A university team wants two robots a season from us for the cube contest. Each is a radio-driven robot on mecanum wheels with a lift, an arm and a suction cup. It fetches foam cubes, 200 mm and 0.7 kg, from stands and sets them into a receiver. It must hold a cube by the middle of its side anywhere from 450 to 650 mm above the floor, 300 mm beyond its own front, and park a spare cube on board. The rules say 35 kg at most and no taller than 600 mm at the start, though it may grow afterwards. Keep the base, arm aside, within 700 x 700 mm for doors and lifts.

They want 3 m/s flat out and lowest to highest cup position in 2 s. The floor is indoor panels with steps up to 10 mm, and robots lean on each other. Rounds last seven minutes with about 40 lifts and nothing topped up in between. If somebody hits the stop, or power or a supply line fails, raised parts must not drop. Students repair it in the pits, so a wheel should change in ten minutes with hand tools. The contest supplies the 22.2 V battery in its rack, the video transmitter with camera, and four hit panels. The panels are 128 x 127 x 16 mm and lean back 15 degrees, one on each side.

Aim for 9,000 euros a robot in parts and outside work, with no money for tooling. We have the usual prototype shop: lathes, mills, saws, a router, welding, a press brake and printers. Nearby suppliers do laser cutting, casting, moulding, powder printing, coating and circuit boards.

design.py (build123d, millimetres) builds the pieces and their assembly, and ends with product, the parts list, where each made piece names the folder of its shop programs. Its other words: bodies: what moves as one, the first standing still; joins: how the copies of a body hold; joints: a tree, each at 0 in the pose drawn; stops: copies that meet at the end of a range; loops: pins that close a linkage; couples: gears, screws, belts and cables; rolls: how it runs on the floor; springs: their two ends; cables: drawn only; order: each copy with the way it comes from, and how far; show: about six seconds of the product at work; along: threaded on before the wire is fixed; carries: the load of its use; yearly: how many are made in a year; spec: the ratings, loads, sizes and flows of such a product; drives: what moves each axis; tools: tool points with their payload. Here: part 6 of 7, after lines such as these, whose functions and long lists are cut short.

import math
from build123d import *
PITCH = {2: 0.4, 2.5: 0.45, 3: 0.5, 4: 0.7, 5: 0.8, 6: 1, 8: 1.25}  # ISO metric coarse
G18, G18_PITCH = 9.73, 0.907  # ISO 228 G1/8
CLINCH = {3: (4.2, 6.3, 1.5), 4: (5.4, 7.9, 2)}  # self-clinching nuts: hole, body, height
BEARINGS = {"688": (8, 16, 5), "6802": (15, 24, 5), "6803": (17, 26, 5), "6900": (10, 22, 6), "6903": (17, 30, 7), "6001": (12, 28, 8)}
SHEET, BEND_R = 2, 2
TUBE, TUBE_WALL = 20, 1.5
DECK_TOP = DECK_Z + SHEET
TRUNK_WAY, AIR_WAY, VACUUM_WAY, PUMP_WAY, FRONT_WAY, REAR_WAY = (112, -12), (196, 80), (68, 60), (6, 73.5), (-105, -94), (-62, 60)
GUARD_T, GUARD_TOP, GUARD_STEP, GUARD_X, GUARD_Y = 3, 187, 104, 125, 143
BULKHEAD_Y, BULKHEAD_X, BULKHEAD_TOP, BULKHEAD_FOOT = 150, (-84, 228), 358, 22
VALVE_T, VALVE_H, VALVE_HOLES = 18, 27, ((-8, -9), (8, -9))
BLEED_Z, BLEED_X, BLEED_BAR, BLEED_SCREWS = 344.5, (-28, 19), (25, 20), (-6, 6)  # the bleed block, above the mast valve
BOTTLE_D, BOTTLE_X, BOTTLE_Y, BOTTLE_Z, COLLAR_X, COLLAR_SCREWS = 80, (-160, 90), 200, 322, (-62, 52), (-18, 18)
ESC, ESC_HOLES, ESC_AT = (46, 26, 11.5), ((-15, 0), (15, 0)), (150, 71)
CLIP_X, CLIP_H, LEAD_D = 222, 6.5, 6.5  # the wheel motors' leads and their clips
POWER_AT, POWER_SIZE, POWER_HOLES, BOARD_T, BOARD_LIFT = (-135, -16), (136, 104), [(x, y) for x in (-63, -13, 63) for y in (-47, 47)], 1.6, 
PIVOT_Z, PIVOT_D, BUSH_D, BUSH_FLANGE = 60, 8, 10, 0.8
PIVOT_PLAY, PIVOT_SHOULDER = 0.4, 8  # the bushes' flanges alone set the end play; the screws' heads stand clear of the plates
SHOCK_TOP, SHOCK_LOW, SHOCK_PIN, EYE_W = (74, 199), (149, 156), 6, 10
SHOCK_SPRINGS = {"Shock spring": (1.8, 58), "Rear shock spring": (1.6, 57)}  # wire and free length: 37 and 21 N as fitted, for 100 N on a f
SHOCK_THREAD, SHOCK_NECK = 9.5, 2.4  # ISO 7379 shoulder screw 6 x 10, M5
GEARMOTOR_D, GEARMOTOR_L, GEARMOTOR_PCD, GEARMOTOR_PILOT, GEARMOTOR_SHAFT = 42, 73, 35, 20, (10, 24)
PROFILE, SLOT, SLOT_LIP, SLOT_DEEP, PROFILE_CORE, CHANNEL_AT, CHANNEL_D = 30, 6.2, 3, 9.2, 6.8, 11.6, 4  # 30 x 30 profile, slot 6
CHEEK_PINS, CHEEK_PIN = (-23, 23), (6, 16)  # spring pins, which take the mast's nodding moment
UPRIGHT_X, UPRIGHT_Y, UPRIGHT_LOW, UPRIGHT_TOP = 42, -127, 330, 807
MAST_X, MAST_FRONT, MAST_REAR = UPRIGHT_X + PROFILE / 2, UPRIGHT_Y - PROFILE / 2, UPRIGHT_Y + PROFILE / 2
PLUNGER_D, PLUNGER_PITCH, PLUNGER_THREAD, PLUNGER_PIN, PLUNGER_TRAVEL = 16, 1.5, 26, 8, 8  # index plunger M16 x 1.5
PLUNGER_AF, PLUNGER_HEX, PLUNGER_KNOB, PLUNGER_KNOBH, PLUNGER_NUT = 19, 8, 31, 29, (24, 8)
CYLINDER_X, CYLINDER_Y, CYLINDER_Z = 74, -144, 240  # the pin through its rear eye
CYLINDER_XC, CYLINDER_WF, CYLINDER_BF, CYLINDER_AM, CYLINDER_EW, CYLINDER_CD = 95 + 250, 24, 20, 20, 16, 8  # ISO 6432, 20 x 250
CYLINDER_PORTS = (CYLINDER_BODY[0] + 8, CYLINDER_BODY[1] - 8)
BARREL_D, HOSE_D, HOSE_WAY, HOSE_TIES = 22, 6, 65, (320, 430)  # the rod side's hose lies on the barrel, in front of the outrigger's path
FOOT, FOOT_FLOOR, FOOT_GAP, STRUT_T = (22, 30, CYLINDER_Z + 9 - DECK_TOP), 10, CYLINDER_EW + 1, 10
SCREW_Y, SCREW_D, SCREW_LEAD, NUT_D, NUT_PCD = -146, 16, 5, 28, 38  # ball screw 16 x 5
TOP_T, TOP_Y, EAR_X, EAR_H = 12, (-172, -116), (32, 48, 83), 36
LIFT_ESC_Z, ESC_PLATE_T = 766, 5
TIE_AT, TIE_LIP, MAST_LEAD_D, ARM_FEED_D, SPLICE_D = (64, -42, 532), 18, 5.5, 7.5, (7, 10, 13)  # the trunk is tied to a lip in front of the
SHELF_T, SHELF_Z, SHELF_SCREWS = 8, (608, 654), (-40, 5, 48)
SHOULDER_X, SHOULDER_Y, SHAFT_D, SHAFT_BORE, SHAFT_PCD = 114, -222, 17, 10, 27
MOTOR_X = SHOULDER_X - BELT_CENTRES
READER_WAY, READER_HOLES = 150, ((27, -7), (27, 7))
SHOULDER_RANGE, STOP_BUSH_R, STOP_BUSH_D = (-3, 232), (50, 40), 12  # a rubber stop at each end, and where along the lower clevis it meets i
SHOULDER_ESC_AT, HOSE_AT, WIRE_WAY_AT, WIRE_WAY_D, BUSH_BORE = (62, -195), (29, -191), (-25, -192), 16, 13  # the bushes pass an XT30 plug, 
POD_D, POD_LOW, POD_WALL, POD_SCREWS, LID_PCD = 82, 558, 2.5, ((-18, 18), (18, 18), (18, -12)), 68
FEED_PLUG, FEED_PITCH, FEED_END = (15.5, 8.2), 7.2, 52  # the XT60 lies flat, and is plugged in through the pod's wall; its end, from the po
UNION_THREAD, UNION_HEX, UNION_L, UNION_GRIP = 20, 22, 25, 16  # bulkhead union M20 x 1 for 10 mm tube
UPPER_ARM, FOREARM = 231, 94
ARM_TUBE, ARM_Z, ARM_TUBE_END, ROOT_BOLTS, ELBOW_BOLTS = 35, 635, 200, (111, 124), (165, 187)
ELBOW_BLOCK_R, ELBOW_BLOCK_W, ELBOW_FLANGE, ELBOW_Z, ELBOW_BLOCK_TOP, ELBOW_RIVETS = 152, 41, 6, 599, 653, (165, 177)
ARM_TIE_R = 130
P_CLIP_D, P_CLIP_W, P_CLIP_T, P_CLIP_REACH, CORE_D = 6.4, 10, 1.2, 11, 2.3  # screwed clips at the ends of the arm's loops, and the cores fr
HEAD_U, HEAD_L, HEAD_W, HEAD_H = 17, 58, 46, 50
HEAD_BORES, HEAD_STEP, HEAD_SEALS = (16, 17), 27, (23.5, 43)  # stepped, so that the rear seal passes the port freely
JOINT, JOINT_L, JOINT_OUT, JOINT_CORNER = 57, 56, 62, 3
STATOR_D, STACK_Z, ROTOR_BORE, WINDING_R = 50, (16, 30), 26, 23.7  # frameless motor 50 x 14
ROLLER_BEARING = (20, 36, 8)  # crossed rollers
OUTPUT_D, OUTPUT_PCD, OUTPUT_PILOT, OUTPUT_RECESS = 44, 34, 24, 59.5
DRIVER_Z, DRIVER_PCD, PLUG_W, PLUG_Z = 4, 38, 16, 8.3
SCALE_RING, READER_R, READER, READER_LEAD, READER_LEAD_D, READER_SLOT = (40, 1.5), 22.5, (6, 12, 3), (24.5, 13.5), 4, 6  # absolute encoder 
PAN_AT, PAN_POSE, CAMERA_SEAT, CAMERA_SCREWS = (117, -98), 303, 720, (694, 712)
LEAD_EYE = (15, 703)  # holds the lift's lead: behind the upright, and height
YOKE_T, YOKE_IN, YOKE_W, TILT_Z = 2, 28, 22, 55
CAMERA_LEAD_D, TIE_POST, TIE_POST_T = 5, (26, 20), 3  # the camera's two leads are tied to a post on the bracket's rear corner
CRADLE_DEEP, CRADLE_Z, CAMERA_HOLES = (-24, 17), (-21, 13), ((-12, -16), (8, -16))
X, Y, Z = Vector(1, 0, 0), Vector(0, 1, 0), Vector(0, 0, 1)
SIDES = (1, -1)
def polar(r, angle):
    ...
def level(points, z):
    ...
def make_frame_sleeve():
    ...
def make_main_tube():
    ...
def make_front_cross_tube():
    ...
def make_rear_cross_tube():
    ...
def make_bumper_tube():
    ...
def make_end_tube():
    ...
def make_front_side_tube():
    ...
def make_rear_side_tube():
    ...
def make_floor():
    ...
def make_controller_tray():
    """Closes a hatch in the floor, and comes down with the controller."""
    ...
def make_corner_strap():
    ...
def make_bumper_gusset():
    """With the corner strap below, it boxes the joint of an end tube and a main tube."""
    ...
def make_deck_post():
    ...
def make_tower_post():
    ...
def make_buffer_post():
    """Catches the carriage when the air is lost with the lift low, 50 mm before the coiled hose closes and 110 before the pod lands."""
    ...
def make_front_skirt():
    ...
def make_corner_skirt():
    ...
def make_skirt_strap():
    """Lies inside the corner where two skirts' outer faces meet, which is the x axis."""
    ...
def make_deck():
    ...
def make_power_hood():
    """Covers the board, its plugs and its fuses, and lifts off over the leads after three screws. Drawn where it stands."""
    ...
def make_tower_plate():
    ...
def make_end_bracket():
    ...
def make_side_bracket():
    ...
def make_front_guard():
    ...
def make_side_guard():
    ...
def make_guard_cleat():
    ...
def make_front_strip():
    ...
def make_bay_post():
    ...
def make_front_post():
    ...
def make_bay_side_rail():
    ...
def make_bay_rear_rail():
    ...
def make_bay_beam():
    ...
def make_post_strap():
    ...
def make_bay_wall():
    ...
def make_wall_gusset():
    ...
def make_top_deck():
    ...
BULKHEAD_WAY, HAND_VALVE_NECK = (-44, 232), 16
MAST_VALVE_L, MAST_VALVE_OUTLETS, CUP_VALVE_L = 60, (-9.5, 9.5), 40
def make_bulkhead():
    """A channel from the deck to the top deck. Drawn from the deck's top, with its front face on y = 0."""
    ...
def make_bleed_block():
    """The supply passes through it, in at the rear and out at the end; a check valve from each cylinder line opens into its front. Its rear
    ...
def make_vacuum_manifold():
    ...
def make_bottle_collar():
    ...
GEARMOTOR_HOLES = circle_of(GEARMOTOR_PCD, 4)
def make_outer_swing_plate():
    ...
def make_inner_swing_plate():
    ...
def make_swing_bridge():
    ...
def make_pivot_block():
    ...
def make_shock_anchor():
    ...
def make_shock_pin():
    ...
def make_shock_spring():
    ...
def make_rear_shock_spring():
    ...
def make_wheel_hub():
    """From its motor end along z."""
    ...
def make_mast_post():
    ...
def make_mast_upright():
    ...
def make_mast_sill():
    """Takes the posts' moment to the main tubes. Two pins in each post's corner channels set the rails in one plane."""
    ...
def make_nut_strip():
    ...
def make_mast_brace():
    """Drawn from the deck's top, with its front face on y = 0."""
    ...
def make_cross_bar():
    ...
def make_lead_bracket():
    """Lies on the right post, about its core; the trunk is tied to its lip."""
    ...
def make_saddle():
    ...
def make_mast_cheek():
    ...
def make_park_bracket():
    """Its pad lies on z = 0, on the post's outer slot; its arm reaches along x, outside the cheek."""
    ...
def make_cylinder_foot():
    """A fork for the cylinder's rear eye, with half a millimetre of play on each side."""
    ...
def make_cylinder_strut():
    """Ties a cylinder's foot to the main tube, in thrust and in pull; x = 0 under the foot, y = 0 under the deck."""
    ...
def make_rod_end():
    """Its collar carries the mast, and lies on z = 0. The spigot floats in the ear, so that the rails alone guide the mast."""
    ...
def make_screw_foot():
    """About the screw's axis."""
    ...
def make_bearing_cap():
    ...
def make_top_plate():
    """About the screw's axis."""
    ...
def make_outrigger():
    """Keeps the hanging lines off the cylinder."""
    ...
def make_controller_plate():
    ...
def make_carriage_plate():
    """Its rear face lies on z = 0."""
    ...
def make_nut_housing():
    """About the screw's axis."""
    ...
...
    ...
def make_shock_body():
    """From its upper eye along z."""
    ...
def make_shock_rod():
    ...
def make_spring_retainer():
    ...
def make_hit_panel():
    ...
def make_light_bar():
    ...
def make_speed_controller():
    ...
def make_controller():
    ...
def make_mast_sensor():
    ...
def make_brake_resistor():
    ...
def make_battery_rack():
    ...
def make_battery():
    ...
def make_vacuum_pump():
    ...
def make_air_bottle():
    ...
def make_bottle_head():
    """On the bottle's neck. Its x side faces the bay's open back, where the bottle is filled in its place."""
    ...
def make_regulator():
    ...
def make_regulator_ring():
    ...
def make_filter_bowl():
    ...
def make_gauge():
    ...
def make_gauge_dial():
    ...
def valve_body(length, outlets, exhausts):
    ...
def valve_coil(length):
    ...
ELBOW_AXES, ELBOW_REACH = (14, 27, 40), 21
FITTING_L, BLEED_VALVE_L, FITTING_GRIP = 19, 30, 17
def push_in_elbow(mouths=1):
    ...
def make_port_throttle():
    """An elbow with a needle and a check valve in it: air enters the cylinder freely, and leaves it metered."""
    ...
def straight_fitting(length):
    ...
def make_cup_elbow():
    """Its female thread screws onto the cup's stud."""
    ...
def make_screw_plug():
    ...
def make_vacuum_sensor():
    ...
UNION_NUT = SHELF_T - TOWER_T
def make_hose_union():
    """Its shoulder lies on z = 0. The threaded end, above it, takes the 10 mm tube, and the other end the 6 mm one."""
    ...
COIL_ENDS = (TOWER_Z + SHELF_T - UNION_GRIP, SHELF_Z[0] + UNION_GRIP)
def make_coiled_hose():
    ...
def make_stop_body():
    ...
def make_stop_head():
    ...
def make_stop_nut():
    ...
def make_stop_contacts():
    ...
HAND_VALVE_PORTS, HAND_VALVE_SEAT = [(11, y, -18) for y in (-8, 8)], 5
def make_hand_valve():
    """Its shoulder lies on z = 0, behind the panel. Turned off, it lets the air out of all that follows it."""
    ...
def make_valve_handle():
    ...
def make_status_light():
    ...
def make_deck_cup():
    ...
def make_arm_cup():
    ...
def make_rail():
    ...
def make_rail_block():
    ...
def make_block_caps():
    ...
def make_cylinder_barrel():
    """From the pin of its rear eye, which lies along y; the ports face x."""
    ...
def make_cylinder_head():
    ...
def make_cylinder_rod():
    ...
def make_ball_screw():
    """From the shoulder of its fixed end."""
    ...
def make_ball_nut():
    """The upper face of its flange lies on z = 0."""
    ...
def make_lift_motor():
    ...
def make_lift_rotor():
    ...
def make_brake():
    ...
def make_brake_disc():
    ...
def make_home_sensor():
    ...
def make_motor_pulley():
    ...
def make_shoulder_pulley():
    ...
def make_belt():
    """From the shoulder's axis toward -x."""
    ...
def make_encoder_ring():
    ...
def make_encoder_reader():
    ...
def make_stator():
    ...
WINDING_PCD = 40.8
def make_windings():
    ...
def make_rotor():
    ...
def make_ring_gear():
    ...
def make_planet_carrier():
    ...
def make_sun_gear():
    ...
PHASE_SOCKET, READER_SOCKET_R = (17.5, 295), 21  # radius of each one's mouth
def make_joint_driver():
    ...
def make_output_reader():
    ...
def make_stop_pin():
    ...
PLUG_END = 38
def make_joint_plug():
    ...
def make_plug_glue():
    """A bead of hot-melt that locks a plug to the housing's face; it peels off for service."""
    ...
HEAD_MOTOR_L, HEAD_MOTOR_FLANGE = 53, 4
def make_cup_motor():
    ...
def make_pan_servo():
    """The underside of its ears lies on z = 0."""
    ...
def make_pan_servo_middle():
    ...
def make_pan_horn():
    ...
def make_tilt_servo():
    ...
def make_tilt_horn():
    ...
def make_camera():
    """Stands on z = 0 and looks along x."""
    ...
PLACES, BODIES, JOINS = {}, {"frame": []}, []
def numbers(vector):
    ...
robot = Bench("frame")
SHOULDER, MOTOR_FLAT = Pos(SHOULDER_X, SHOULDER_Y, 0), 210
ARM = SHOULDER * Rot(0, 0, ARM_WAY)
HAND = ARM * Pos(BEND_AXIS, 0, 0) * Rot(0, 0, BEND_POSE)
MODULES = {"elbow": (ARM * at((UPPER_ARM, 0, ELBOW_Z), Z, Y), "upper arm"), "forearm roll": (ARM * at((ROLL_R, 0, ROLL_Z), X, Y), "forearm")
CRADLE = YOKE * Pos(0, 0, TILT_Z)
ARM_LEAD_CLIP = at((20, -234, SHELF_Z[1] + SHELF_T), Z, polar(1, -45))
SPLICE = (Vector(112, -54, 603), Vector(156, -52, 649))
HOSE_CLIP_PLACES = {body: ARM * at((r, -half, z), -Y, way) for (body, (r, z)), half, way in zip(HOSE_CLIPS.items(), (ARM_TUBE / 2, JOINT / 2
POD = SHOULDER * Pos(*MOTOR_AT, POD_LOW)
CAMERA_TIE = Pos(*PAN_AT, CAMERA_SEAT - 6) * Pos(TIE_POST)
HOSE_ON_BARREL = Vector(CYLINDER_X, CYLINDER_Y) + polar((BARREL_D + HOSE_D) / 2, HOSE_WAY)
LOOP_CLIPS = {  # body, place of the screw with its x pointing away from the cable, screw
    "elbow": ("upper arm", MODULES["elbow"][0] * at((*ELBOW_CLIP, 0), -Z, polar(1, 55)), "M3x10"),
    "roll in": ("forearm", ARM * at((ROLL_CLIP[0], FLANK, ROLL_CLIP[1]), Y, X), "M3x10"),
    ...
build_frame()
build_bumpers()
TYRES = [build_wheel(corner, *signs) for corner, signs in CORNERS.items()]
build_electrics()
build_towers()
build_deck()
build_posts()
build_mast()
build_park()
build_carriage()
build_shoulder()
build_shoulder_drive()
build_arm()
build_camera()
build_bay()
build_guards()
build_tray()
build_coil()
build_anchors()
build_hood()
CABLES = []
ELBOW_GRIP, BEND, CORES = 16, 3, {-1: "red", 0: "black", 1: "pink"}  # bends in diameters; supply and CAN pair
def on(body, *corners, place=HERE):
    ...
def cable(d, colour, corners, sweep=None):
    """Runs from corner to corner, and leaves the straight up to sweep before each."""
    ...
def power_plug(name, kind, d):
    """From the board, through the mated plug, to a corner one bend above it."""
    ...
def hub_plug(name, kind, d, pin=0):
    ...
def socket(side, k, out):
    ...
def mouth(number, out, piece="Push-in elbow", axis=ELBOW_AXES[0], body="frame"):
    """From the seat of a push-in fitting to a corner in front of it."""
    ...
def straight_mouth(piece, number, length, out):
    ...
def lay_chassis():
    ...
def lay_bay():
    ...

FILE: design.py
def lay_air():
    def hose(corners, sweep=24):
        cable(HOSE_D, "black", corners, sweep)

    (x, y, z), (_, _, out) = inlet, outlet = [(PLACES["Hand valve"][0] * Pos(port) * Pos(HAND_VALVE_SEAT, 0, 0)).position for port in HAND_VALVE_PORTS]
    hose(mouth(8, BOTTLE_Z - ELBOW_GRIP - z) + on("frame", (70, y, z), inlet))
    hose(on("frame", outlet) + mouth(9, BLEED_Z - ELBOW_GRIP - out)[::-1])
    hose(straight_mouth("Push-in fitting", 2, FITTING_L, 0)[:1] + on("frame", (110, BULKHEAD_Y - BLEED_BAR[0] / 2, BLEED_Z)) + mouth(6, 12)[::-1])
    hose(mouth(7, 36.5) + mouth(1, 0)[:1])
    hose(straight_mouth("Push-in fitting", 1, FITTING_L, 0)[:1] + mouth(12, 24)[::-1], 19)
    hose(mouth(10, 24.5) + mouth(3, 0)[:1], 19)
    hose(mouth(11, 25.5) + mouth(5, 0)[:1], 19)
    hose(mouth(4, 36) + mouth(1, 50, "Cup elbow", 20)[::-1])
    hose(mouth(2, 125 - VACUUM_WAY[1]) + on("frame", (*VACUUM_WAY, 170), (67, -10, 140), (63.5, -56, 109), (63.5, -166, 109), (*HOSE_AT, 109), (*HOSE_AT, COIL_ENDS[0])))
    for n in (1, 2):
        hose(mouth(n, 48.5, "Triple elbow", ELBOW_AXES[2]) + straight_mouth("Bleed valve", n, BLEED_VALVE_L, 18.5)[::-1], 18.5)
    for k, side in enumerate(SIDES):
        for n, z in enumerate((160, 172)):  # the piston's side and the rod's
            way = Vector(AIR_WAY[0] + (4 if n else -4), AIR_WAY[1] + side * 4)
            start = mouth(n + 1, 125 - way.Y, "Triple elbow", ELBOW_AXES[k]) + on("frame", (way.X, way.Y, DECK_TOP + 42))
            if side > 0:
                lane = [(way.X, way.Y, 144), (way.X + 10, 26, 170), (way.X + 2, -40 - 12 * n, 180), (98, -70 - 8 * n, z)]
            else:
                lane = [(way.X, way.Y, 165 + 2 * n), (176 + 6 * n, 36 - 6 * n, 174 + 9 * n), (-73, 36 - 6 * n, 174 + 9 * n), (-73, -60, z), (-73, -117, z - 2)]
            if n == 0:
                end = mouth(1 + 2 * k, CYLINDER_Z + CYLINDER_PORTS[0] - ELBOW_GRIP - z, "Port throttle")
            else:
                x, y, _ = HOSE_ON_BARREL
                run = [(x, y, HOSE_TIES[1] + 30), (x, y, HOSE_TIES[0] - 20), (96, -133, 262), (96, -133, z + 5 - 5 * side)]
                end = mouth(2 + 2 * k, 30, "Port throttle") + on("frame", *[(side * x, y, height) for x, y, height in run])
            hose(start + on("frame", *lane) + end[::-1], 30)


TRUNK = [(*TRUNK_WAY, 212), (132, -18, 250), (142, -22, 295), (136, -25, 337), (114, -28, 386), (84, -32, 437), (66, -42, 478)]
TRUNK_COIL_R, TRUNK_COIL_D, TRUNK_TURNS = 10.5, 3.5, 46


def lay_mast():
    core = Edge.make_spline([Vector(point) for point in TRUNK])
    turns = []
    for k in range(4 * TRUNK_TURNS + 1):
        middle, way = core @ (k / (4 * TRUNK_TURNS)), core % (k / (4 * TRUNK_TURNS))
        across = Plane(middle, x_dir=Y.cross(way), z_dir=way)
        turns.append(across.from_local_coords(polar(TRUNK_COIL_R * math.sqrt(2), 90 * k)))

    def tied(x, y):
        return on("frame", (x, y, -26), (x, y, 14), place=Pos(TIE_AT))

    x, y = TRUNK_WAY
    loop = on("frame", (44, 6, 570)) + on("mast", (62, 20, 592), SPLICE[0] + (SPLICE[0] - SPLICE[1]) / 4, SPLICE[0])  # loop 195, span 170
    cable(TRUNK_COIL_D, "black", socket(1, 0, 32)[::-1] + on("frame", (-112, 0, 142), (-70, 24, 142), (70, 24, 142), (x - 5, y + 5, 160), (x - 5, y + 5, 202), *turns[6:]) + tied(-1.5, -9.5) + loop, 12)
    for k, d in enumerate(SPLICE_D):  # the splice, which widens toward its four leads
        cable(d, "black", on("mast", SPLICE[0] + (SPLICE[1] - SPLICE[0]) * k / len(SPLICE_D), SPLICE[1]))

    def trunk(lane, side):
        return on("frame", (-100, lane - 16, 246 + 4 * side), (-72, lane - 1, 226), (-52, lane, 203), (72, lane, 203), (x + 3 * side, y + 14, 203), *[Vector(point) + (3 * side, -1.5 * side, 0) for point in TRUNK[1:]])

    eye = Vector(UPRIGHT_X, MAST_REAR + LEAD_EYE[0], LEAD_EYE[1])
    loop = on("frame", (30, -56, 585)) + on("mast", (-16, -66, 630), eye - Z * 34)  # loop 215, span 195
    cable(MAST_LEAD_D, "black", power_plug("mast", "Mega-Fit", MAST_LEAD_D) + trunk(34, -1) + tied(-5, -3.2) + loop + on("mast", eye + Z * 14, (UPRIGHT_X, MAST_REAR + 12, LIFT_ESC_Z - ESC[0] / 2)), BEND * MAST_LEAD_D)
    sleeve, port = Vector(125, -190, 517), POD * POD_PORT.location
    loop = on("frame", (104, -56, 556)) + on("mast", (130, -120, 536)) + on("carriage", sleeve + (6, 22, 0), sleeve)  # loop 340, span 270
    cable(ARM_FEED_D, "black", power_plug("arm", "XT60", ARM_FEED_D) + trunk(41, 1) + tied(2.5, -4.2) + loop, BEND * ARM_FEED_D)
    (_, past_bend, _), *onward = CABLES[-1]["through"][2:]
    cable(2.5, "black", power_plug("arm bus", "XT60", ARM_FEED_D) + on("frame", past_bend))
    CABLES[-1]["through"] += onward  # the bus runs on inside the feed's sleeve
    for k in (-1, 0, 1):  # two cores of 4 mm2, and between them the bus with the brake's supply
        y = k * FEED_PITCH / 2
        if k:
            end = on("carriage", (0, y, FEED_TIE_R + 24), (0, y, FEED_END), (-FEED_PLUG[1] / 2, y, 19), place=port)
        else:
            end = on("carriage", (0, y, FEED_TIE_R + 24), (0, y, FEED_END + 2), (7, y, FEED_END - 6), (7, y, 32), (19, 0, 18), place=port) + hub_plug("feed bus", "JST", FEED_CORE_D)[::-1]
        cable(FEED_CORE_D, "white", on("carriage", sleeve + (2 * k, 0, 0), (122 + 4 * k, -225, 522 + 4 * k), (98 + 5 * k, -254, 554 + 5 * k)) + end, 30 if k else 12)

    top = Vector(SPLICE[1])
    cable(4, "black", on("mast", top, top + (12, 4, 14), (172, -40, 700), (166, -82, 716), (150, PAN_AT[1], 696), (PAN_AT[0] + 10.1, PAN_AT[1], 696)), 30)
    cable(4, "black", on("mast", top, top + (6, 10, 10), (176, 10, 660), (152, -8, 712), (122, -30, 762)) + on("camera", (-48, -1, 0), (CRADLE_DEEP[0] + 7, -1, 0), place=CRADLE), 30)
    for side in SIDES:  # the splice hangs on these two, and they on their tie
        tie = on("mast", *[((TIE_POST_T + CAMERA_LEAD_D) / 2, side * CAMERA_LEAD_D / 2, z) for z in (-16, 18)], place=CAMERA_TIE)
        loop = on("mast", (98 + 3 * side, -6 + 3 * side, 764))  # loop 185, span 140
        cable(CAMERA_LEAD_D, "black", on("mast", top, top + (4 + 3 * side, -4, 18)) + tie + loop + on("camera", (-76, -8 * side, 28), (-42, -8 * side, 28), place=CRADLE), 24)

    esc = Vector(UPRIGHT_X, MAST_REAR + 12, LIFT_ESC_Z + ESC[0] / 2)
    cable(4, "black", on("mast", esc, esc + (0, 0, 42), (0, esc.Y, UPRIGHT_TOP + TOP_T + 20), (0, SCREW_Y + 24, UPRIGHT_TOP + TOP_T + 20)))
    sensor = PLACES["Home sensor"][0].position + Z * 50
    cable(3, "black", on("mast", sensor, sensor + Z * 32, (44, -76, 856), (70, -40, 826), (62, -50, 770), (66, esc.Y, LIFT_ESC_Z), (UPRIGHT_X + ESC[1] / 2, esc.Y, LIFT_ESC_Z)), 30)


def lay_arm():
    x, y = WIRE_WAY_AT
    low, esc = SHELF_Z[0] - 12, Vector(SHOULDER_ESC_AT[0] - ESC[0] / 2, SHOULDER_ESC_AT[1], SHELF_Z[1] + SHELF_T + 6)
    roof, port = Vector(x + 1.5, y, SHELF_Z[0] - 3), [Vector(MOTOR_X, SHOULDER_Y, POD_LOW + POD_ARM_Z) + polar(POD_D / 2 + out, POD_ARM_WAY) for out in (-16, -3, 20)]
    slack = {"shoulder": on("carriage", (-27, -14, 39), (-29, 6, 38), (-6, 8, 36), place=POD) + on("carriage", roof - Z * 10, roof), "arm": on("carriage", (26, 15, 40), (29, -8, 40), (3, -6, 33), place=POD) + on("carriage", *port[:2])}
    for name, run in slack.items():  # bare cores in the pod, long enough to plug in with the lid 50 mm down
        for k, colour in CORES.items():
            plug = hub_plug(f"{name} bus", "XT30", CORE_D) if k > 0 else hub_plug(name, "XT30", CORE_D, 2.5 + 5 * k)
            cable(CORE_D, colour, plug + [(body, point + (*polar(1.3, 120 * k), 1.5 * k)) for body, point in run], BEND * CORE_D)
    cable(LEAD_D, "black", on("carriage", roof, (roof.X, y, esc.Z + 16), (14, y - 9, esc.Z + 16), (26, esc.Y - 9, esc.Z), esc - Y * 7), 20)
    lead = Vector(MOTOR_X, SHOULDER_Y - 24, SHELF_Z[1] + SHELF_T + GEARMOTOR_L - 10)
    cable(LEAD_D, "black", on("carriage", lead, lead - Y * 18, (24, -244, 712), (esc.X + 14, -226, 700), (esc.X + 14, -226, esc.Z), esc + (14, -ESC[1] / 2, 0)))
    reader, under = SHOULDER * Pos(0, 0, SHELF_Z[0] + SHELF_T + 3) * Rot(0, 0, READER_WAY), SHELF_Z[0] + SHELF_T + 2
    cable(2, "black", on("carriage", (33, 0, 0), (48, 0, 0), place=reader) + on("carriage", (44, -208, under), (16, -208, under), (x + 6, y - 4, under + 6), (x - 3, y - 3, under + 6), (x - 3, y - 3, low)) + on("carriage", (8, 24, 36), (4, 2, 32), place=POD) + hub_plug("encoder", "JST", 4)[::-1], 7)
    cable(2, "white", hub_plug("brake", "JST", 5) + on("carriage", (MOTOR_X - 8, SHOULDER_Y - 2, POD_LOW + POD_LEAD_Z), (-42, SHOULDER_Y, POD_LOW + POD_LEAD_Z), (-66, SHOULDER_Y, POD_LOW + POD_LEAD_Z), (-96, -210, 574)) + on("mast", (-160, -160, 536), (-182, -120, 498), (-110, -116, 468), (-24, -102, 446), (0, -102, 372), (0, SCREW_Y + 23, 372)), 40)  # loop 440, span 360

    def plug_end(body, number, out, y=0):
        return on(body, (PLUG_END, y, 0), (PLUG_END + out, y, 0), place=PLACES["Joint plug"][number - 1])

    def clipped(body, place, *ends):
        return on(body, *[(0, y, CLIP_H) for y in ends], place=place)

    def gripped(clip, *ends, across=(0, 0)):
        body, place, _ = LOOP_CLIPS[clip]
        return on(body, *[(across[0] - P_CLIP_REACH, y, across[1] + P_CLIP_H) for y in ends], place=place)

    def tail(number, clip, side, *corners):
        """The slack cores from a plug to the end of the sleeve, on that side of its clip."""
        body = LOOP_CLIPS[clip][0]
        for k, colour in CORES.items():
            plug = plug_end(body, number, BEND * CORE_D - 0.5, 2.4 * k)
            shift = plug[1][1] - plug_end(body, number, BEND * CORE_D - 0.5)[1][1]
            cable(CORE_D, colour, plug + [(body, point + shift) for _, point in on(body, *corners, place=ARM)] + gripped(clip, 11 * side, 5 * side, across=polar(1.4, 120 * k)), 10)
        return gripped(clip, 6 * side, -25 * side)

    (_, wire_z), (_, hose_z) = [(y, SHAFT_TOP + z) for y, z in HOLDER_WAYS]
    edge = Vector(ARM_TIE_R, (LEAD_D - ARM_TUBE) / 2, ARM_Z + (ARM_TUBE + LEAD_D) / 2)
    rise = on("carriage", *port[1:], (-6, -274, 636)) + clipped("carriage", ARM_LEAD_CLIP, -34, 16)
    loop = on("carriage", (56, -196, 684)) + on("upper arm", (-8, -44, 686), (-8, 0, wire_z + 2), (44, 0, wire_z), place=ARM)  # loop 185, span 150
    cable(LEAD_D, "black", rise + loop + on("upper arm", (108, 0, wire_z), edge - X * 12, edge + X * 16, (162, -40, 656), (200, -64, 612), (UPPER_ARM, -62, ELBOW_Z + PLUG_Z), place=ARM) + plug_end("upper arm", 4, 0)[:1], 24)
    loop = on("upper arm", (202, -4, 548), (210, 44, 526), (251, 56, 526), place=ARM) + on("forearm", (260, 64, 610), place=ARM)  # loop 320, span 120
    cable(LEAD_D, "black", tail(3, "elbow", 1, (UPPER_ARM, 45, 594.6)) + loop + tail(5, "roll in", -1, (232, 44, 718))[::-1], 20)
    loop = on("forearm", (280, -80, 704), (250, -124, 690), place=ARM) + on("wrist", (276, -128, 640), (292, -74, 642), place=ARM)  # loop 285, span 85
    cable(LEAD_D, "black", tail(6, "roll out", -1, (230, -44, 710)) + loop + tail(2, "bend in", -1, (281, 0, 747), (304, -20, 749), (304, -36, 734))[::-1], 20)
    motor = HEAD_U - HEAD_MOTOR_L
    loop = on("wrist", (380, -34, 646), place=ARM) + on("hand", (-14, -104, 642), (-50, -84, 644), (-22, -42, 642), place=HAND)  # loop 245, span 105
    hand = gripped("hand", 26, -25) + on("hand", (motor - 24, -42, CUP_Z - 8), (motor - 24, 0, CUP_Z), (motor, 0, CUP_Z), place=HAND)
    cable(LEAD_D, "black", tail(1, "bend out", 1, (368, 6, 704)) + loop + hand, 20)

    upper, fore, wrist = HOSE_CLIP_PLACES.items()
    hose = on("carriage", (*HOSE_AT, COIL_ENDS[1]), (*HOSE_AT, hose_z + 4), (64, -184, hose_z + 4)) + on("upper arm", (-14, -40, hose_z + 6), (-10, 0, hose_z + 4), (44, 0, hose_z), (118, 0, hose_z), place=ARM)  # loop 195, span 150
    hose += clipped(*upper, 32, -46) + on("upper arm", (186, -52, 562), place=ARM) + on("forearm", (262, -78, 590), place=ARM)  # loop 290, span 165
    hose += clipped(*fore, -34, 44) + on("forearm", (250, -112, 722), place=ARM) + on("wrist", (290, -124, 668), place=ARM)  # loop 255, span 160
    hose += clipped(*wrist, 36, -46) + on("hand", (-10, -84, 660), (-50, -76, 604), place=HAND)  # loop 240, span 140
    cable(HOSE_D, "black", hose + mouth(13, 40, body="hand")[::-1], 30)


def lay_modules():
    """The phase leads go once round the hub, so that the cover can be set aside to unplug them."""
    (mouth_r, way), top = PHASE_SOCKET, DRIVER_Z + BOARD_T
    for place, body in MODULES.values():
        for k, colour in enumerate(("red", "yellow", "black")):
            start, z = 220 + 20 * k, 9 + 1.6 * k
            turn = [(*polar(13, angle), z) for angle in (180, 135, 90, 45, 0)]
            end = [Vector(r, 2 * k - 2, top + 2.8).rotate(Axis.Z, way) for r in (mouth_r - 7, mouth_r)]
            cable(1.4, colour, on(body, (*polar(WINDING_PCD / 2 - 2.5, start), STACK_Z[0] - 2), (*polar(12, start), STACK_Z[0] - 2 - 0.8 * (2 - k)), *turn, *end, place=place))
        lead = [(READER_R + READER[0] / 2, JOINT_L - 1.5), (READER_LEAD_R + 0.8, JOINT_L - 1.5), (READER_LEAD_R + 0.8, top + 1), (READER_SOCKET_R, top + 1)]
        cable(0.5, "orange", on(body, *[(*polar(r, READER_LEAD_WAY), z) for r, z in lead], place=place))  # a flat cable


lay_chassis()
lay_bay()
lay_air()
lay_mast()
lay_arm()
lay_modules()


def copies(piece, shape):
    return [place * shape for place in PLACES[piece]]


if __name__ == "__main__":
    assembly = Compound(children=[
        *copies("Floor", make_floor()),  # Floor
        *copies("Main tube", make_main_tube()),  # Main tube
        *copies("Frame sleeve", make_frame_sleeve()),  # Frame sleeve
        *copies("Front cross tube", make_front_cross_tube()),  # Front cross tube
        *copies("Rear cross tube", make_rear_cross_tube()),  # Rear cross tube
        *copies("Front side tube", make_front_side_tube()),  # Front side tube
        *copies("Rear side tube", make_rear_side_tube()),  # Rear side tube
        *copies("End bracket", make_end_bracket()),  # End bracket
        *copies("Side bracket", make_side_bracket()),  # Side bracket
        *copies("Bumper tube", make_bumper_tube()),  # Bumper tube
        *copies("End tube", make_end_tube()),  # End tube
        *copies("Corner strap", make_corner_strap()),  # Corner strap
        *copies("Bumper gusset", make_bumper_gusset()),  # Bumper gusset
        *copies("Inner swing plate", make_inner_swing_plate()),  # Inner swing plate
        *copies("Pivot bush", make_pivot_bush()),  # Pivot bush
        *copies("Gearmotor head", make_gearmotor_head()),  # Gearmotor head
        *copies("Gearmotor can", make_gearmotor_can()),  # Gearmotor can
        *copies("Gearmotor shaft", make_gearmotor_shaft()),  # Gearmotor shaft
        *copies("Wheel hub", make_wheel_hub()),  # Wheel hub
        *copies("Left wheel", wheel_carrier(-1)),  # Left wheel
        *copies("Left roller", make_roller()),  # Left roller
        *copies("Swing bridge", make_swing_bridge()),  # Swing bridge
        *copies("Outer swing plate", make_outer_swing_plate()),  # Outer swing plate
        *copies("Pivot block", make_pivot_block()),  # Pivot block
        *copies("Pivot screw", shoulder_screw(PIVOT_D, PIVOT_SHOULDER, 6, 11, 13, 5.5)),  # Pivot screw
        *copies("Shock pin", make_shock_pin()),  # Shock pin
        *copies("Shock anchor", make_shock_anchor()),  # Shock anchor
        *copies("Shock body", make_shock_body()),  # Shock body
        *copies("Shock rod", make_shock_rod()),  # Shock rod
        *copies("Shock spring", make_shock_spring()),  # Shock spring
        *copies("Rear shock spring", make_rear_shock_spring()),  # Rear shock spring
        *copies("Spring retainer", make_spring_retainer()),  # Spring retainer
        *copies("Shock screw", shoulder_screw(SHOCK_PIN, EYE_W + 0.2, 5, SHOCK_THREAD, 10, 4.5)),  # Shock screw
        *copies("Right wheel", wheel_carrier(1)),  # Right wheel
        *copies("Right roller", make_roller()),  # Right roller
        *copies("Speed controller", make_speed_controller()),  # Speed controller
        *copies("Cable clip", make_cable_clip()),  # Cable clip
        *copies("Splice tie", make_splice_tie()),  # Splice tie
        *copies("Trunk tie", make_trunk_tie()),  # Trunk tie
        *copies("Arm tie", make_arm_tie()),  # Arm tie
        *copies("Feed tie", make_feed_tie()),  # Feed tie
        *copies("Camera tie", make_camera_tie()),  # Camera tie
        *copies("Hose tie", make_hose_tie()),  # Hose tie
        *copies("P-clip", make_p_clip()),  # P-clip
        *copies("Mast sensor", make_mast_sensor()),  # Mast sensor
        *copies("Brake resistor", make_brake_resistor()),  # Brake resistor
        *copies("Vacuum pump", make_vacuum_pump()),  # Vacuum pump
        *copies("Tower post", make_tower_post()),  # Tower post
        *copies("Tower plate", make_tower_plate()),  # Tower plate
        *copies("Hose union", make_hose_union()),  # Hose union
        *copies("Union nut", nut(UNION_THREAD, 24, UNION_NUT)),  # Union nut
        *copies("Buffer post", make_buffer_post()),  # Buffer post
        *copies("Post buffer", make_post_buffer()),  # Post buffer
        *copies("Hit panel", make_hit_panel()),  # Hit panel
        *copies("Light bar", make_light_bar()),  # Light bar
        *copies("Deck", make_deck()),  # Deck
        *copies("Grommet", make_grommet()),  # Grommet
        *copies("Deck post", make_deck_post()),  # Deck post
        *copies("Front skirt", make_front_skirt()),  # Front skirt
        *copies("Corner skirt", make_corner_skirt()),  # Corner skirt
        *copies("Skirt strap", make_skirt_strap()),  # Skirt strap
        *copies("Mast brace", make_mast_brace()),  # Mast brace
        *copies("Cross bar", make_cross_bar()),  # Cross bar
        *copies("Lead bracket", make_lead_bracket()),  # Lead bracket
        *copies("Bulkhead", make_bulkhead()),  # Bulkhead
        *copies("Mast valve", valve_body(MAST_VALVE_L, MAST_VALVE_OUTLETS, (-17, 17))),  # Mast valve
        *copies("Mast valve coil", valve_coil(MAST_VALVE_L)),  # Mast valve coil
        *copies("Triple elbow", push_in_elbow(3)),  # Triple elbow
        *copies("Bleed block", make_bleed_block()),  # Bleed block
        *copies("Bleed valve", straight_fitting(BLEED_VALVE_L)),  # Bleed valve
        *copies("Push-in fitting", straight_fitting(FITTING_L)),  # Push-in fitting
        *copies("Port throttle", make_port_throttle()),  # Port throttle
        *copies("Push-in elbow", push_in_elbow()),  # Push-in elbow
        *copies("Cup valve", valve_body(CUP_VALVE_L, (0,), (14.5,))),  # Cup valve
        *copies("Cup valve coil", valve_coil(CUP_VALVE_L)),  # Cup valve coil
        *copies("Regulator", make_regulator()),  # Regulator
        *copies("Regulator ring", make_regulator_ring()),  # Regulator ring
        *copies("Filter bowl", make_filter_bowl()),  # Filter bowl
        *copies("Gauge", make_gauge()),  # Gauge
        *copies("Gauge dial", make_gauge_dial()),  # Gauge dial
        *copies("Stop button", make_stop_body()),  # Stop button
        *copies("Stop head", make_stop_head()),  # Stop head
        *copies("Stop nut", make_stop_nut()),  # Stop nut
        *copies("Stop contacts", make_stop_contacts()),  # Stop contacts

        *copies("Hand valve", make_hand_valve()),  # Hand valve
        *copies("Valve nut", nut(HAND_VALVE_NECK, 20, 4)),  # Valve nut
        *copies("Valve handle", make_valve_handle()),  # Valve handle
        *copies("Bottle collar", make_bottle_collar()),  # Bottle collar
        *copies("Air bottle", make_air_bottle()),  # Air bottle
        *copies("Bottle head", make_bottle_head()),  # Bottle head
        *copies("Insert M4", ring(4, 5, 8, -8)),  # Insert M4
        *copies("Vacuum manifold", make_vacuum_manifold()),  # Vacuum manifold
        *copies("Vacuum sensor", make_vacuum_sensor()),  # Vacuum sensor
        *copies("Cylinder foot", make_cylinder_foot()),  # Cylinder foot
        *copies("Cylinder strut", make_cylinder_strut()),  # Cylinder strut
        *copies("Battery rack", make_battery_rack()),  # Battery rack
        *copies("Battery", make_battery()),  # Battery
        *copies("Mast post", make_mast_post()),  # Mast post
        *copies("Mast sill", make_mast_sill()),  # Mast sill
        *copies("Spring pin", spring_pin(CHANNEL_D, 20)),  # Spring pin
        *copies("Nut strip", make_nut_strip()),  # Nut strip
        *copies("Rail", make_rail()),  # Rail
        *copies("Rail block", make_rail_block()),  # Rail block
        *copies("Block caps", make_block_caps()),  # Block caps
        *copies("Saddle", make_saddle()),  # Saddle
        *copies("Cylinder barrel", make_cylinder_barrel()),  # Cylinder barrel
        *copies("Cylinder head", make_cylinder_head()),  # Cylinder head
        *copies("Cylinder rod", make_cylinder_rod()),  # Cylinder rod
        *copies("Rod jam nut", nut(8, 13, 4)),  # Rod jam nut
        *copies("Rod end", make_rod_end()),  # Rod end
        *copies("Cylinder pin", shoulder_screw(CYLINDER_CD, FOOT[1], 6, 11, 13, 5.5)),  # Cylinder pin
        *copies("Rod washer", ring(8.4, 16, 1.6)),  # Rod washer
        *copies("Mast upright", make_mast_upright()),  # Mast upright
        *copies("Slot nut", make_slot_nut()),  # Slot nut
        *copies("Ball screw", make_ball_screw()),  # Ball screw
        *copies("Ball nut", make_ball_nut()),  # Ball nut
        *copies("Nut housing", make_nut_housing()),  # Nut housing
        *copies("Home flag", make_home_flag()),  # Home flag
        *copies("Screw foot", make_screw_foot()),  # Screw foot
        *copies("Bearing cap", make_bearing_cap()),  # Bearing cap
        *copies("Buffer", make_buffer()),  # Buffer
        *copies("Screw lock nut", nut(12, 18, 6)),  # Screw lock nut
        *copies("Brake", make_brake()),  # Brake
        *copies("Brake disc", make_brake_disc()),  # Brake disc
        *copies("Top plate", make_top_plate()),  # Top plate
        *copies("Lift motor", make_lift_motor()),  # Lift motor
        *copies("Lift rotor", make_lift_rotor()),  # Lift rotor
        *copies("Home sensor", make_home_sensor()),  # Home sensor
        *copies("Outrigger", make_outrigger()),  # Outrigger
        *copies("Controller plate", make_controller_plate()),  # Controller plate
        *copies("Rod nut", nut(8, 13, 6.8, 2.4)),  # Rod nut
        *copies("Mast cheek", make_mast_cheek()),  # Mast cheek
        *copies("Cheek pin", spring_pin(*CHEEK_PIN)),  # Cheek pin
        *copies("Park bracket", make_park_bracket()),  # Park bracket
        *copies("Park plunger", make_park_plunger()),  # Park plunger
        *copies("Park pin", make_park_pin()),  # Park pin
        *copies("Park nut", nut(PLUNGER_D, *PLUNGER_NUT)),  # Park nut
        *copies("Carriage plate", make_carriage_plate()),  # Carriage plate
        *copies("Lower shelf", make_lower_shelf()),  # Lower shelf
        *copies("Shelf bush", make_shelf_bush()),  # Shelf bush
        *copies("Encoder reader", make_encoder_reader()),  # Encoder reader
        *copies("Upper shelf", make_upper_shelf()),  # Upper shelf
        *copies("Encoder ring", make_encoder_ring()),  # Encoder ring
        *copies("Belt", make_belt()),  # Belt
        *copies("Shoulder pulley", make_shoulder_pulley()),  # Shoulder pulley
        *copies("Motor pulley", make_motor_pulley()),  # Motor pulley
        *copies("Pulley stub", make_pulley_stub()),  # Pulley stub
        *copies("Stub bearing plate", make_stub_bearing_plate()),  # Stub bearing plate
        *copies("Stop bush", ring(SHOCK_PIN, STOP_BUSH_D, EYE_W)),  # Stop bush
        *copies("Pod", make_pod()),  # Pod
        *copies("Pod lid", make_pod_lid()),  # Pod lid
        *copies("Hub board", make_hub_board()),  # Hub board
        *copies("Shoulder spacer", make_shoulder_spacer()),  # Shoulder spacer
        *copies("Arm root", make_arm_root()),  # Arm root
        *copies("Lower clevis", make_lower_clevis()),  # Lower clevis
        *copies("Upper clevis", make_upper_clevis()),  # Upper clevis
        *copies("Root cheek", make_root_cheek()),  # Root cheek
        *copies("Arm tube", make_arm_tube()),  # Arm tube
        *copies("Arm sleeve", make_arm_sleeve()),  # Arm sleeve
        *copies("Cable holder", make_cable_holder()),  # Cable holder
        *copies("Shoulder shaft", make_shoulder_shaft()),  # Shoulder shaft
        *copies("Shaft nut", make_shaft_nut()),  # Shaft nut
        *copies("Joint housing", make_joint_housing()),  # Joint housing
        *copies("Bearing spacer", make_bearing_spacer()),  # Bearing spacer
        *copies("Stator", make_stator()),  # Stator
        *copies("Windings", make_windings()),  # Windings
        *copies("Rotor hub", make_rotor_hub()),  # Rotor hub
        *copies("Rotor", make_rotor()),  # Rotor
        *copies("Encoder magnet", make_encoder_magnet()),  # Encoder magnet
        *copies("Ring gear", make_ring_gear()),  # Ring gear
        *copies("Planet carrier", make_planet_carrier()),  # Planet carrier
        *copies("Sun gear", make_sun_gear()),  # Sun gear
        *copies("Joint cap", make_joint_cap()),  # Joint cap
        *copies("Output bearing outer", ring(26.8, *ROLLER_BEARING[1:])),  # Output bearing outer
        *copies("Output bearing inner", ring(ROLLER_BEARING[0], 26.5, ROLLER_BEARING[2])),  # Output bearing inner
        *copies("Output flange", make_output_flange()),  # Output flange
        *copies("Output scale", ring(SCALE_RING[0], OUTPUT_D, SCALE_RING[1])),  # Output scale
        *copies("Output reader", make_output_reader()),  # Output reader
        *copies("Stop pin", make_stop_pin()),  # Stop pin
        *copies("Joint cover", make_joint_cover()),  # Joint cover
        *copies("Joint driver", make_joint_driver()),  # Joint driver
        *copies("Elbow block", make_elbow_block()),  # Elbow block
        *copies("Roll base", make_roll_base()),  # Roll base
        *copies("Roll tie", make_roll_tie()),  # Roll tie
        *copies("Roll side", make_roll_side()),  # Roll side
        *copies("Bend base", make_bend_base()),  # Bend base
        *copies("Joint plug", make_joint_plug()),  # Joint plug
        *copies("Plug glue", make_plug_glue()),  # Plug glue
        *copies("Bend side", make_bend_side()),  # Bend side
        *copies("Hand tube", make_hand_tube()),  # Hand tube
        *copies("Hand plate", make_hand_plate()),  # Hand plate
        *copies("Union housing", make_union_housing()),  # Union housing
        *copies("Cup spindle", make_cup_spindle()),  # Cup spindle
        *copies("Front seal", o_ring(HEAD_BORES[1])),  # Front seal
        *copies("Rear seal", o_ring(HEAD_BORES[0])),  # Rear seal
        *copies("Circlip", make_circlip()),  # Circlip
        *copies("Cup motor", make_cup_motor()),  # Cup motor
        *copies("Cup motor shaft", flatted_shaft(6, -12.4, 13, 3)),  # Cup motor shaft
        *copies("Screw plug", make_screw_plug()),  # Screw plug
        *copies("Arm cup", make_arm_cup()),  # Arm cup
        *copies("Camera bracket", make_camera_bracket()),  # Camera bracket
        *copies("Pan servo", make_pan_servo()),  # Pan servo
        *copies("Pan servo middle", make_pan_servo_middle()),  # Pan servo middle
        *copies("Pan horn", make_pan_horn()),  # Pan horn
        *copies("Camera yoke", make_camera_yoke()),  # Camera yoke
        *copies("Yoke side", make_yoke_side()),  # Yoke side
        *copies("Yoke block", make_yoke_block()),  # Yoke block
        *copies("Camera cradle", make_camera_cradle()),  # Camera cradle
        *copies("Insert M3", ring(3, 4, 4, -4)),  # Insert M3
        *copies("Camera", make_camera()),  # Camera
        *copies("Tilt servo", make_tilt_servo()),  # Tilt servo
        *copies("Tilt horn", make_tilt_horn()),  # Tilt horn
        *copies("Tilt screw", shoulder_screw(4, YOKE_T + 1, 3, 4, 7, 3)),  # Tilt screw
        *copies("Bay post", make_bay_post()),  # Bay post
        *copies("Bay side rail", make_bay_side_rail()),  # Bay side rail
        *copies("Bay rear rail", make_bay_rear_rail()),  # Bay rear rail
        *copies("Bay wall", make_bay_wall()),  # Bay wall
        *copies("Wall gusset", make_wall_gusset()),  # Wall gusset
        *copies("Front post", make_front_post()),  # Front post
        *copies("Bay beam", make_bay_beam()),  # Bay beam
        *copies("Post strap", make_post_strap()),  # Post strap
        *copies("Status light", make_status_light()),  # Status light
        *copies("Top deck", make_top_deck()),  # Top deck
        *copies("Deck cup", make_deck_cup()),  # Deck cup
        *copies("Cup elbow", make_cup_elbow()),  # Cup elbow
        *copies("Guard cleat", make_guard_cleat()),  # Guard cleat
        *copies("Front guard", make_front_guard()),  # Front guard
        *copies("Side guard", make_side_guard()),  # Side guard
        *copies("Front strip", make_front_strip()),  # Front strip
        *copies("Board spacer", make_board_spacer()),  # Board spacer
        *copies("Power board", make_power_board()),  # Power board
        *copies("Power hood", make_power_hood()),  # Power hood
        *copies("Controller tray", make_controller_tray()),  # Controller tray
        *copies("Controller", make_controller()),  # Controller
        *copies("Coiled hose", make_coiled_hose()),  # Coiled hose
        *copies("Bearing 688 inner", inner_ring(*BEARINGS["688"])),  # Bearing 688 inner
        *copies("Bearing 688 outer", outer_ring(*BEARINGS["688"])),  # Bearing 688 outer
        *copies("Bearing 6001 inner", inner_ring(*BEARINGS["6001"])),  # Bearing 6001 inner
        *copies("Bearing 6001 outer", outer_ring(*BEARINGS["6001"])),  # Bearing 6001 outer
        *copies("Bearing 6802 inner", inner_ring(*BEARINGS["6802"])),  # Bearing 6802 inner
        *copies("Bearing 6802 outer", outer_ring(*BEARINGS["6802"])),  # Bearing 6802 outer
        *copies("Bearing 6803 inner", inner_ring(*BEARINGS["6803"])),  # Bearing 6803 inner
        *copies("Bearing 6803 outer", outer_ring(*BEARINGS["6803"])),  # Bearing 6803 outer
        *copies("Bearing 6900 inner", inner_ring(*BEARINGS["6900"])),  # Bearing 6900 inner
        *copies("Bearing 6900 outer", outer_ring(*BEARINGS["6900"])),  # Bearing 6900 outer
        *copies("Bearing 6903 inner", inner_ring(*BEARINGS["6903"])),  # Bearing 6903 inner
        *copies("Bearing 6903 outer", outer_ring(*BEARINGS["6903"])),  # Bearing 6903 outer
        *copies("Button screw M2.5x5", button_screw(2.5, 5)),  # Button screw M2.5x5
        *copies("Button screw M3x6", button_screw(3, 6)),  # Button screw M3x6
        *copies("Button screw M3x8", button_screw(3, 8)),  # Button screw M3x8
        *copies("Button screw M3x10", button_screw(3, 10)),  # Button screw M3x10
        *copies("Button screw M3x12", button_screw(3, 12)),  # Button screw M3x12
        *copies("Button screw M3x16", button_screw(3, 16)),  # Button screw M3x16
        *copies("Button screw M4x6", button_screw(4, 6)),  # Button screw M4x6
        *copies("Button screw M4x8", button_screw(4, 8)),  # Button screw M4x8
        *copies("Button screw M4x10", button_screw(4, 10)),  # Button screw M4x10
        *copies("Button screw M4x12", button_screw(4, 12)),  # Button screw M4x12
        *copies("Button screw M4x14", button_screw(4, 14)),  # Button screw M4x14
        *copies("Button screw M4x40", button_screw(4, 40)),  # Button screw M4x40
        *copies("Button screw M6x12", button_screw(6, 12)),  # Button screw M6x12
        *copies("Button screw M8x20", button_screw(8, 20)),  # Button screw M8x20
        *copies("Button screw M8x30", button_screw(8, 30)),  # Button screw M8x30
        *copies("Cap screw M2x5", cap_screw(2, 5)),  # Cap screw M2x5
        *copies("Cap screw M3x5", cap_screw(3, 5)),  # Cap screw M3x5
        *copies("Cap screw M3x10", cap_screw(3, 10)),  # Cap screw M3x10
        *copies("Cap screw M3x12", cap_screw(3, 12)),  # Cap screw M3x12
        *copies("Cap screw M3x16", cap_screw(3, 16)),  # Cap screw M3x16
        *copies("Cap screw M3x18", cap_screw(3, 18)),  # Cap screw M3x18
        *copies("Cap screw M3x20", cap_screw(3, 20)),  # Cap screw M3x20
        *copies("Cap screw M3x25", cap_screw(3, 25)),  # Cap screw M3x25
        *copies("Cap screw M3x35", cap_screw(3, 35)),  # Cap screw M3x35
        *copies("Cap screw M4x8", cap_screw(4, 8)),  # Cap screw M4x8
        *copies("Cap screw M4x10", cap_screw(4, 10)),  # Cap screw M4x10
        *copies("Cap screw M4x12", cap_screw(4, 12)),  # Cap screw M4x12
        *copies("Cap screw M4x14", cap_screw(4, 14)),  # Cap screw M4x14
        *copies("Cap screw M4x18", cap_screw(4, 18)),  # Cap screw M4x18
        *copies("Cap screw M4x20", cap_screw(4, 20)),  # Cap screw M4x20
        *copies("Cap screw M4x25", cap_screw(4, 25)),  # Cap screw M4x25
        *copies("Cap screw M4x30", cap_screw(4, 30)),  # Cap screw M4x30
        *copies("Cap screw M4x35", cap_screw(4, 35)),  # Cap screw M4x35
        *copies("Cap screw M4x60", cap_screw(4, 60)),  # Cap screw M4x60
        *copies("Cap screw M5x20", cap_screw(5, 20)),  # Cap screw M5x20
        *copies("Cap screw M5x25", cap_screw(5, 25)),  # Cap screw M5x25
        *copies("Clinch nut M3", clinch_nut(3)),  # Clinch nut M3
        *copies("Clinch nut M4", clinch_nut(4)),  # Clinch nut M4
        *copies("Countersunk screw M4x16", countersunk_screw(4, 16)),  # Countersunk screw M4x16
        *copies("Guard rivet", blind_rivet(GUARD_T + TUBE_WALL)),  # Guard rivet
        *copies("Arm rivet", blind_rivet((ELBOW_BLOCK_W - ARM_TUBE) / 2 + TUBE_WALL)),  # Arm rivet
        *copies("Gusset rivet", blind_rivet(2 * SHEET + TUBE_WALL)),  # Gusset rivet
        *copies("Lock nut M3", nut(3, 5.5, 2.4, 1.6)),  # Lock nut M3
        *copies("Lock nut M4", nut(4, 7, 3.2, 1.8)),  # Lock nut M4
        *copies("Lock nut M6", nut(6, 10, 5.2, 1.8)),  # Lock nut M6
        *copies("Set screw M4x5", set_screw(4, 5)),  # Set screw M4x5
        *copies("Set screw M5x6", set_screw(5, 6)),  # Set screw M5x6
        *copies("Sheet rivet", blind_rivet(2 * SHEET)),  # Sheet rivet
        *copies("Tapping screw 2.2x9.5", tapping_screw(2.2, 9.5)),  # Tapping screw 2.2x9.5
        *copies("Tapping screw 2.9x9.5", tapping_screw(2.9, 9.5)),  # Tapping screw 2.9x9.5
        *copies("Tube rivet", blind_rivet(SHEET + TUBE_WALL)),  # Tube rivet
    ])


# ================================================================ Product
BLACK, ANODISED, BRIGHT = "#1c1c1f paint", "#1c1c1f anodised aluminium", "aluminium"
AL6061, AL6063, AL5052, AL7075 = "aluminium 6061-T6", "aluminium 6063-T6", "aluminium 5052-H32", "aluminium 7075-T6"


def made(material, finish, *names):
    return {name: {"folder": name.lower().replace(" ", "_"), "material": material, "finish": finish} for name in names}


def bought(what, material, finish, grams, *threads, **more):
    return {"bought": what, "material": material, "finish": finish, "grams": grams, **({"threads": [thread for row in threads for thread in row]} if threads else {}), **more}


def threads(male, d, points, way, depth, pitch=None):
    return [{"male": male, "d": d, "pitch": pitch or PITCH[d], "from": numbers(point), "to": numbers(Vector(point) + Vector(way) * depth)} for point in points]


def stud(d, pitch, depth):
    return threads(True, d, [(0, 0, 0)], -Z, depth, pitch)


def ports(points, way):
    return threads(False, G18, points, way, 7, G18_PITCH)


def valve_ports(outlets):
    return ports([(x, VALVE_H / 2, VALVE_T / 2) for x in outlets], -Y) + ports([(0, -VALVE_H / 2, VALVE_T / 2)], Y)


SCREW_STANDARDS = {"Cap screw": "ISO4762", "Button screw": "ISO7380", "Countersunk screw": "ISO10642", "Set screw": "ISO4026", "Tapping screw": "TAPPING"}
GEARMOTOR = "brushless planetary gear motor 42 mm, 24 V, 19:1, 3 N m, 470 rpm, 10 A, Hall sensors"
RAIL = "profile rail and carriage 15, standard, 410 long, 11.4 kN"
CYLINDER = "round air cylinder ISO 6432, 20 x 250, rear eye, rubber end cushions, 188 N at 6 bar"
BALL_SCREW = "ball screw and nut 16 x 5, thread 382 long, ends machined, 13.5 kN"
LIFT_MOTOR = "brushless hollow-shaft motor 48 mm, 24 V, 0.25 N m, 3000 rpm, 5 A, encoder"
BRAKE = "spring-applied brake 0.5 N m, 24 V 7 W, bore 8, 46 x 29, flange"
FRAMELESS = "frameless torque motor 50 x 14, bore 26, 0.42 N m, 4.4 A"
REDUCER = "planetary reducer component set 46 mm, 10:1, 10 N m"
OUTPUT_BEARING = "crossed roller bearing 20 x 36 x 8, 3.1 kN"
CUP_MOTOR = "brushless servo gear motor 48 mm, 24 V, 36:1, 1 N m, 3 A, driver and encoder inside, CAN"
PAN_SERVO = "hobby servo standard 60 g, digital, 270 deg, 2 N m, metal horn"
TILT_SERVO = "micro servo 6 V, 0.18 N m, metal gears and two-arm horn"
SHOCK = "oil shock absorber for model cars, 92 mm between eyes, 20 mm stroke"
HIT_PANEL = "contest hit sensor panel with light bars, 24 V 2 W, CAN"
BATTERY = "lithium battery pack 22.2 V 4.5 Ah, 25 C, with power button, protection board and thermistor, in its latching rack"
REGULATOR_UNIT = "air filter regulator G1/8, 0.5 to 8 bar, with back-flow valve and bracket"
GAUGE = "regulator gauge 39 mm, 0 to 10 bar, G1/8 at the rear"
MAST_VALVE = "pneumatic solenoid valve 5/3, closed centre, both pilots at one end, G1/8, 24 V DC 3 W, with silencers"
CUP_VALVE = "direct-acting solenoid valve 3/2 for vacuum, G1/8, 24 V DC 3 W"
STOP_BUTTON = "emergency stop button 22 mm, 40 mm head, twist release, 2 NC"
HAND_VALVE = "panel-mounted hand valve 3/2, venting, 6 mm push-in ports, 10 bar"
BOTTLE = "carbon-wrapped air bottle 0.9 l, 200 bar, with fill nipple, gauge, shut-off, burst disc and 8 bar reducing valve"
ENCODER = "absolute magnetic encoder ring and reader 40, bore 17, 16384 steps, 3.3 V"
OUTPUT_ENCODER = "absolute magnetic encoder ring and reader 44, bore 40, 16384 steps, 3.3 V"
PLUNGER = "index plunger M16x1.5, pin 8, travel 8, with rest position"
WHEEL = "mecanum wheel 152 mm, 16 rollers, {} hand"

PIECES = {
    **made(AL6063, ANODISED, "Main tube", "End tube", "Front cross tube", "Rear cross tube", "Front side tube", "Rear side tube", "Bay post", "Front post", "Bay side rail", "Bay rear rail", "Bay beam", "Arm tube", "Hand tube"),
    **made(AL6063, BRIGHT, "Bumper tube", "Mast post", "Mast upright", "Frame sleeve", "Arm sleeve"),
    **made(AL5052, BLACK, "Floor", "Controller tray", "Corner strap", "Bumper gusset", "Deck", "Front skirt", "Corner skirt", "Skirt strap", "Lead bracket", "End bracket", "Side bracket", "Front guard", "Side guard", "Front strip", "Bay wall", "Wall gusset",
           "Post strap", "Top deck", "Bulkhead", "Mast brace", "Root cheek", "Camera yoke", "Yoke side"),
    **made(AL6061, ANODISED, "Tower plate", "Deck post", "Tower post", "Guard cleat", "Outer swing plate", "Inner swing plate", "Swing bridge", "Pivot block", "Vacuum manifold", "Cylinder foot", "Mast cheek",
           "Carriage plate", "Lower clevis", "Joint housing", "Joint cap", "Joint cover", "Roll base", "Bend base", "Hand plate", "Outrigger", "Controller plate", "Union housing", "Cylinder strut",
           "Mast sill", "Buffer post", "Stub bearing plate", "Bleed block", "Park bracket"),
    **made(AL6061, BRIGHT, "Shock anchor", "Nut strip", "Cross bar", "Saddle", "Screw foot", "Bearing cap", "Top plate", "Nut housing", "Lower shelf", "Upper shelf", "Shoulder spacer", "Bearing spacer", "Upper clevis",
           "Arm root", "Elbow block", "Roll tie", "Yoke block"),
    **made(AL7075, BRIGHT, "Wheel hub", "Shock pin", "Shoulder shaft", "Rotor hub", "Output flange", "Cup spindle", "Rod end", "Pulley stub"),
    **made("stainless steel 304", "stainless steel", *SHOCK_SPRINGS),
    **made("mild steel S235", "zinc steel", "Home flag"),
    **made("phenolic laminate", "#242426 plastic", "Roll side", "Bend side"),
    **made("PA12", "#19191b plastic", "Pod", "Bottle collar", "Power hood"),
    **made("PA12", "#cfe0b0 plastic", "Pod lid"),
    **made("PA12", "white plastic", "Cable holder", "Camera cradle"),
    **made("PA12", "#7d2f9a plastic", "Camera bracket"),
    **made("FR4", "black plastic", "Power board"),
    **made("FR4", "green plastic", "Hub board"),
    **{name: {"bought": f"{SCREW_STANDARDS[kind]} {size}"} for name in PLACES for kind, _, size in [name.rpartition(" ")] if kind in SCREW_STANDARDS},
    **{f"Bearing {size} {race}": {"bought": f"BEARING {size}"} for size in BEARINGS for race in ("inner", "outer")},
    **{f"{kind} rivet": bought(f"blind rivet ISO 15977 4 x {length}, black", "aluminium", BLACK, 0.5, set=True) for kind, length in (("Tube", 7), ("Sheet", 8), ("Guard", 8), ("Gusset", 10))},
    "Arm rivet": bought("blind rivet ISO 15977 4 x 8", "aluminium", BRIGHT, 0.5, set=True),
    "Grommet": bought("open cable grommet, hole 25, bore 19, for 2 mm sheet", "rubber", "black rubber", 3, flexible=True),
    "Cable clip": bought("self-adhesive cable clip, 6 to 7 mm, base 16 x 16", "PA6", "black plastic", 0.8),
    "Splice tie": bought("cable tie 2.5 x 100, nylon, 80 N", "PA6", "white plastic", 0.2, flexible=True),
    "Trunk tie": bought("cable tie 3.6 x 140, nylon, 180 N", "PA6", "white plastic", 0.4, flexible=True),
    "Arm tie": bought("cable tie 3.6 x 200, nylon, 180 N", "PA6", "white plastic", 0.7, flexible=True),
    "Feed tie": bought("cable tie 2.5 x 100, nylon, 80 N", "PA6", "white plastic", 0.2, flexible=True),
    "Camera tie": bought("cable tie 2.5 x 100, nylon, 80 N, black", "PA6", "black plastic", 0.2, flexible=True),
    "Hose tie": bought("cable tie 3.6 x 140, nylon, 180 N, black", "PA6", "black plastic", 0.4, flexible=True),
    "P-clip": bought("nylon P-clip 6.4 mm, 10 wide, M3, black", "PA6", "black plastic", 0.65, flexible=True),
    "Plug glue": bought("hot-melt resin, a bead", "EVA", "#d6d2de plastic", 0.6),
    **{f"Clinch nut M{d}": {"bought": f"CLINCH M{d}"} for d in CLINCH},
    "Lock nut M3": {"bought": "ISO10511 M3"},
    "Lock nut M4": {"bought": "ISO10511 M4"},
    "Lock nut M6": {"bought": "ISO7040 M6"},
    "Rod jam nut": {"bought": "ISO4035 M8"},
    "Rod washer": {"bought": "ISO7089 M8", "finish": "blackened steel"},
    "Rod nut": {"bought": "ISO7040 M8", "finish": "blackened steel"},
    "Screw lock nut": {"bought": "ISO4035 M12x1"},
    "Insert M3": {"bought": "INSERT M3x4"},
    "Insert M4": {"bought": "INSERT M4x8"},
    "Rear seal": {"bought": "ORING 13x1.5"},
    "Front seal": {"bought": "ORING 14x1.5"},
    "Shelf bush": bought("cable bushing, hole 16, bore 13, 8 long", "PA6", "black plastic", 0.7),
    "Encoder magnet": {"bought": "MAGNET 6x2.5"},
    "Buffer": {"bought": "FOOT 10x4"},
    "Stop bush": bought("polyurethane bush 6 x 12 x 10, 90 Shore A", "polyurethane", "black rubber", 1),
    "Post buffer": bought("rubber foot with stud 20 x 15, M6 x 18", "rubber", "black rubber", 13, stud(6, 1, 18)),
    "Shaft nut": bought("lock nut KM3, M17 x 1", "steel", "blackened steel", 13, threads(False, SHAFT_D, [(0, 0, 0)], Z, 5, 1)),
    "Circlip": bought("shaft circlip DIN 471 15 x 1", "spring steel", "blackened steel", 0.7, flexible=True),
    "Slot nut": bought("T-slot nut for profile, slot 6, M4, drop-in with ball, steel", "mild steel", "zinc steel", 6.8, threads(False, 4, [(0, 0, 0.9)], -Z, 5.9)),
    "Spring pin": bought("slotted spring pin ISO 8752 4 x 20", "spring steel", "blackened steel", 1.2),
    "Cheek pin": bought("slotted spring pin ISO 8752 6 x 16", "spring steel", "blackened steel", 2.2),
    "Park plunger": bought(PLUNGER, "steel", "zinc steel", 35, threads(True, PLUNGER_D, [(0, 0, -1)], -Z, PLUNGER_THREAD - 1, PLUNGER_PITCH)),
    "Park pin": bought(PLUNGER, "steel", "black plastic", 35),
    "Park nut": bought("thin nut ISO 8675 M16 x 1.5", "steel", "zinc steel", 18, threads(False, PLUNGER_D, [(0, 0, 0)], Z, PLUNGER_NUT[1], PLUNGER_PITCH)),
    "Pivot screw": bought("shoulder screw 8 x 8, M6, 12.9", "alloy steel", "blackened steel", 9.8, stud(6, 1, 11)),
    "Cylinder pin": bought("shoulder screw 8 x 30, M6, 12.9", "alloy steel", "blackened steel", 19, stud(6, 1, 11)),
    "Shock screw": bought("shoulder screw 6 x 10, M5, 12.9", "alloy steel", "zinc steel", 5.9, threads(True, 5, [(0, 0, -SHOCK_NECK)], -Z, SHOCK_THREAD - SHOCK_NECK)),
    "Tilt screw": bought("shoulder screw 4 x 3, M3, 12.9", "alloy steel", "zinc steel", 1.5, stud(3, 0.5, 4)),
    "Pivot bush": bought("flanged polymer plain bush 8 x 10 x 5.8", "acetal (POM)", "#55565a plastic", 0.4),
    "Board spacer": bought("hexagon standoff M3 x 8, male-female, brass", "brass", "brass", 1.7, stud(3, 0.5, 4), threads(False, 3, [(0, 0, BOARD_LIFT)], -Z, 5)),
    **{f"{hand} wheel": bought(WHEEL.format(hand.lower()), "aluminium", "#b39b80 paint", 330) for hand in ("Left", "Right")},
    **{f"{hand} roller": bought(WHEEL.format(hand.lower()), "polyurethane", "#4c4a48 rubber", 12) for hand in ("Left", "Right")},
    "Gearmotor head": bought(GEARMOTOR, "aluminium", "#9c9784 paint", 120, threads(False, 4, level(GEARMOTOR_HOLES, 0), -Z, 8)),
    "Gearmotor can": bought(GEARMOTOR, "steel", "#161618 paint", 220),
    "Gearmotor shaft": bought(GEARMOTOR, "steel", "steel", 25),
    "Shock body": bought(SHOCK, "aluminium", BRIGHT, 17),
    "Shock rod": bought(SHOCK, "steel", "chrome", 7),
    "Spring retainer": bought("slotted spring retainer 19 mm for a 4 mm shock rod, clip-on", "acetal (POM)", "#d8d8d8 plastic", 0.7),
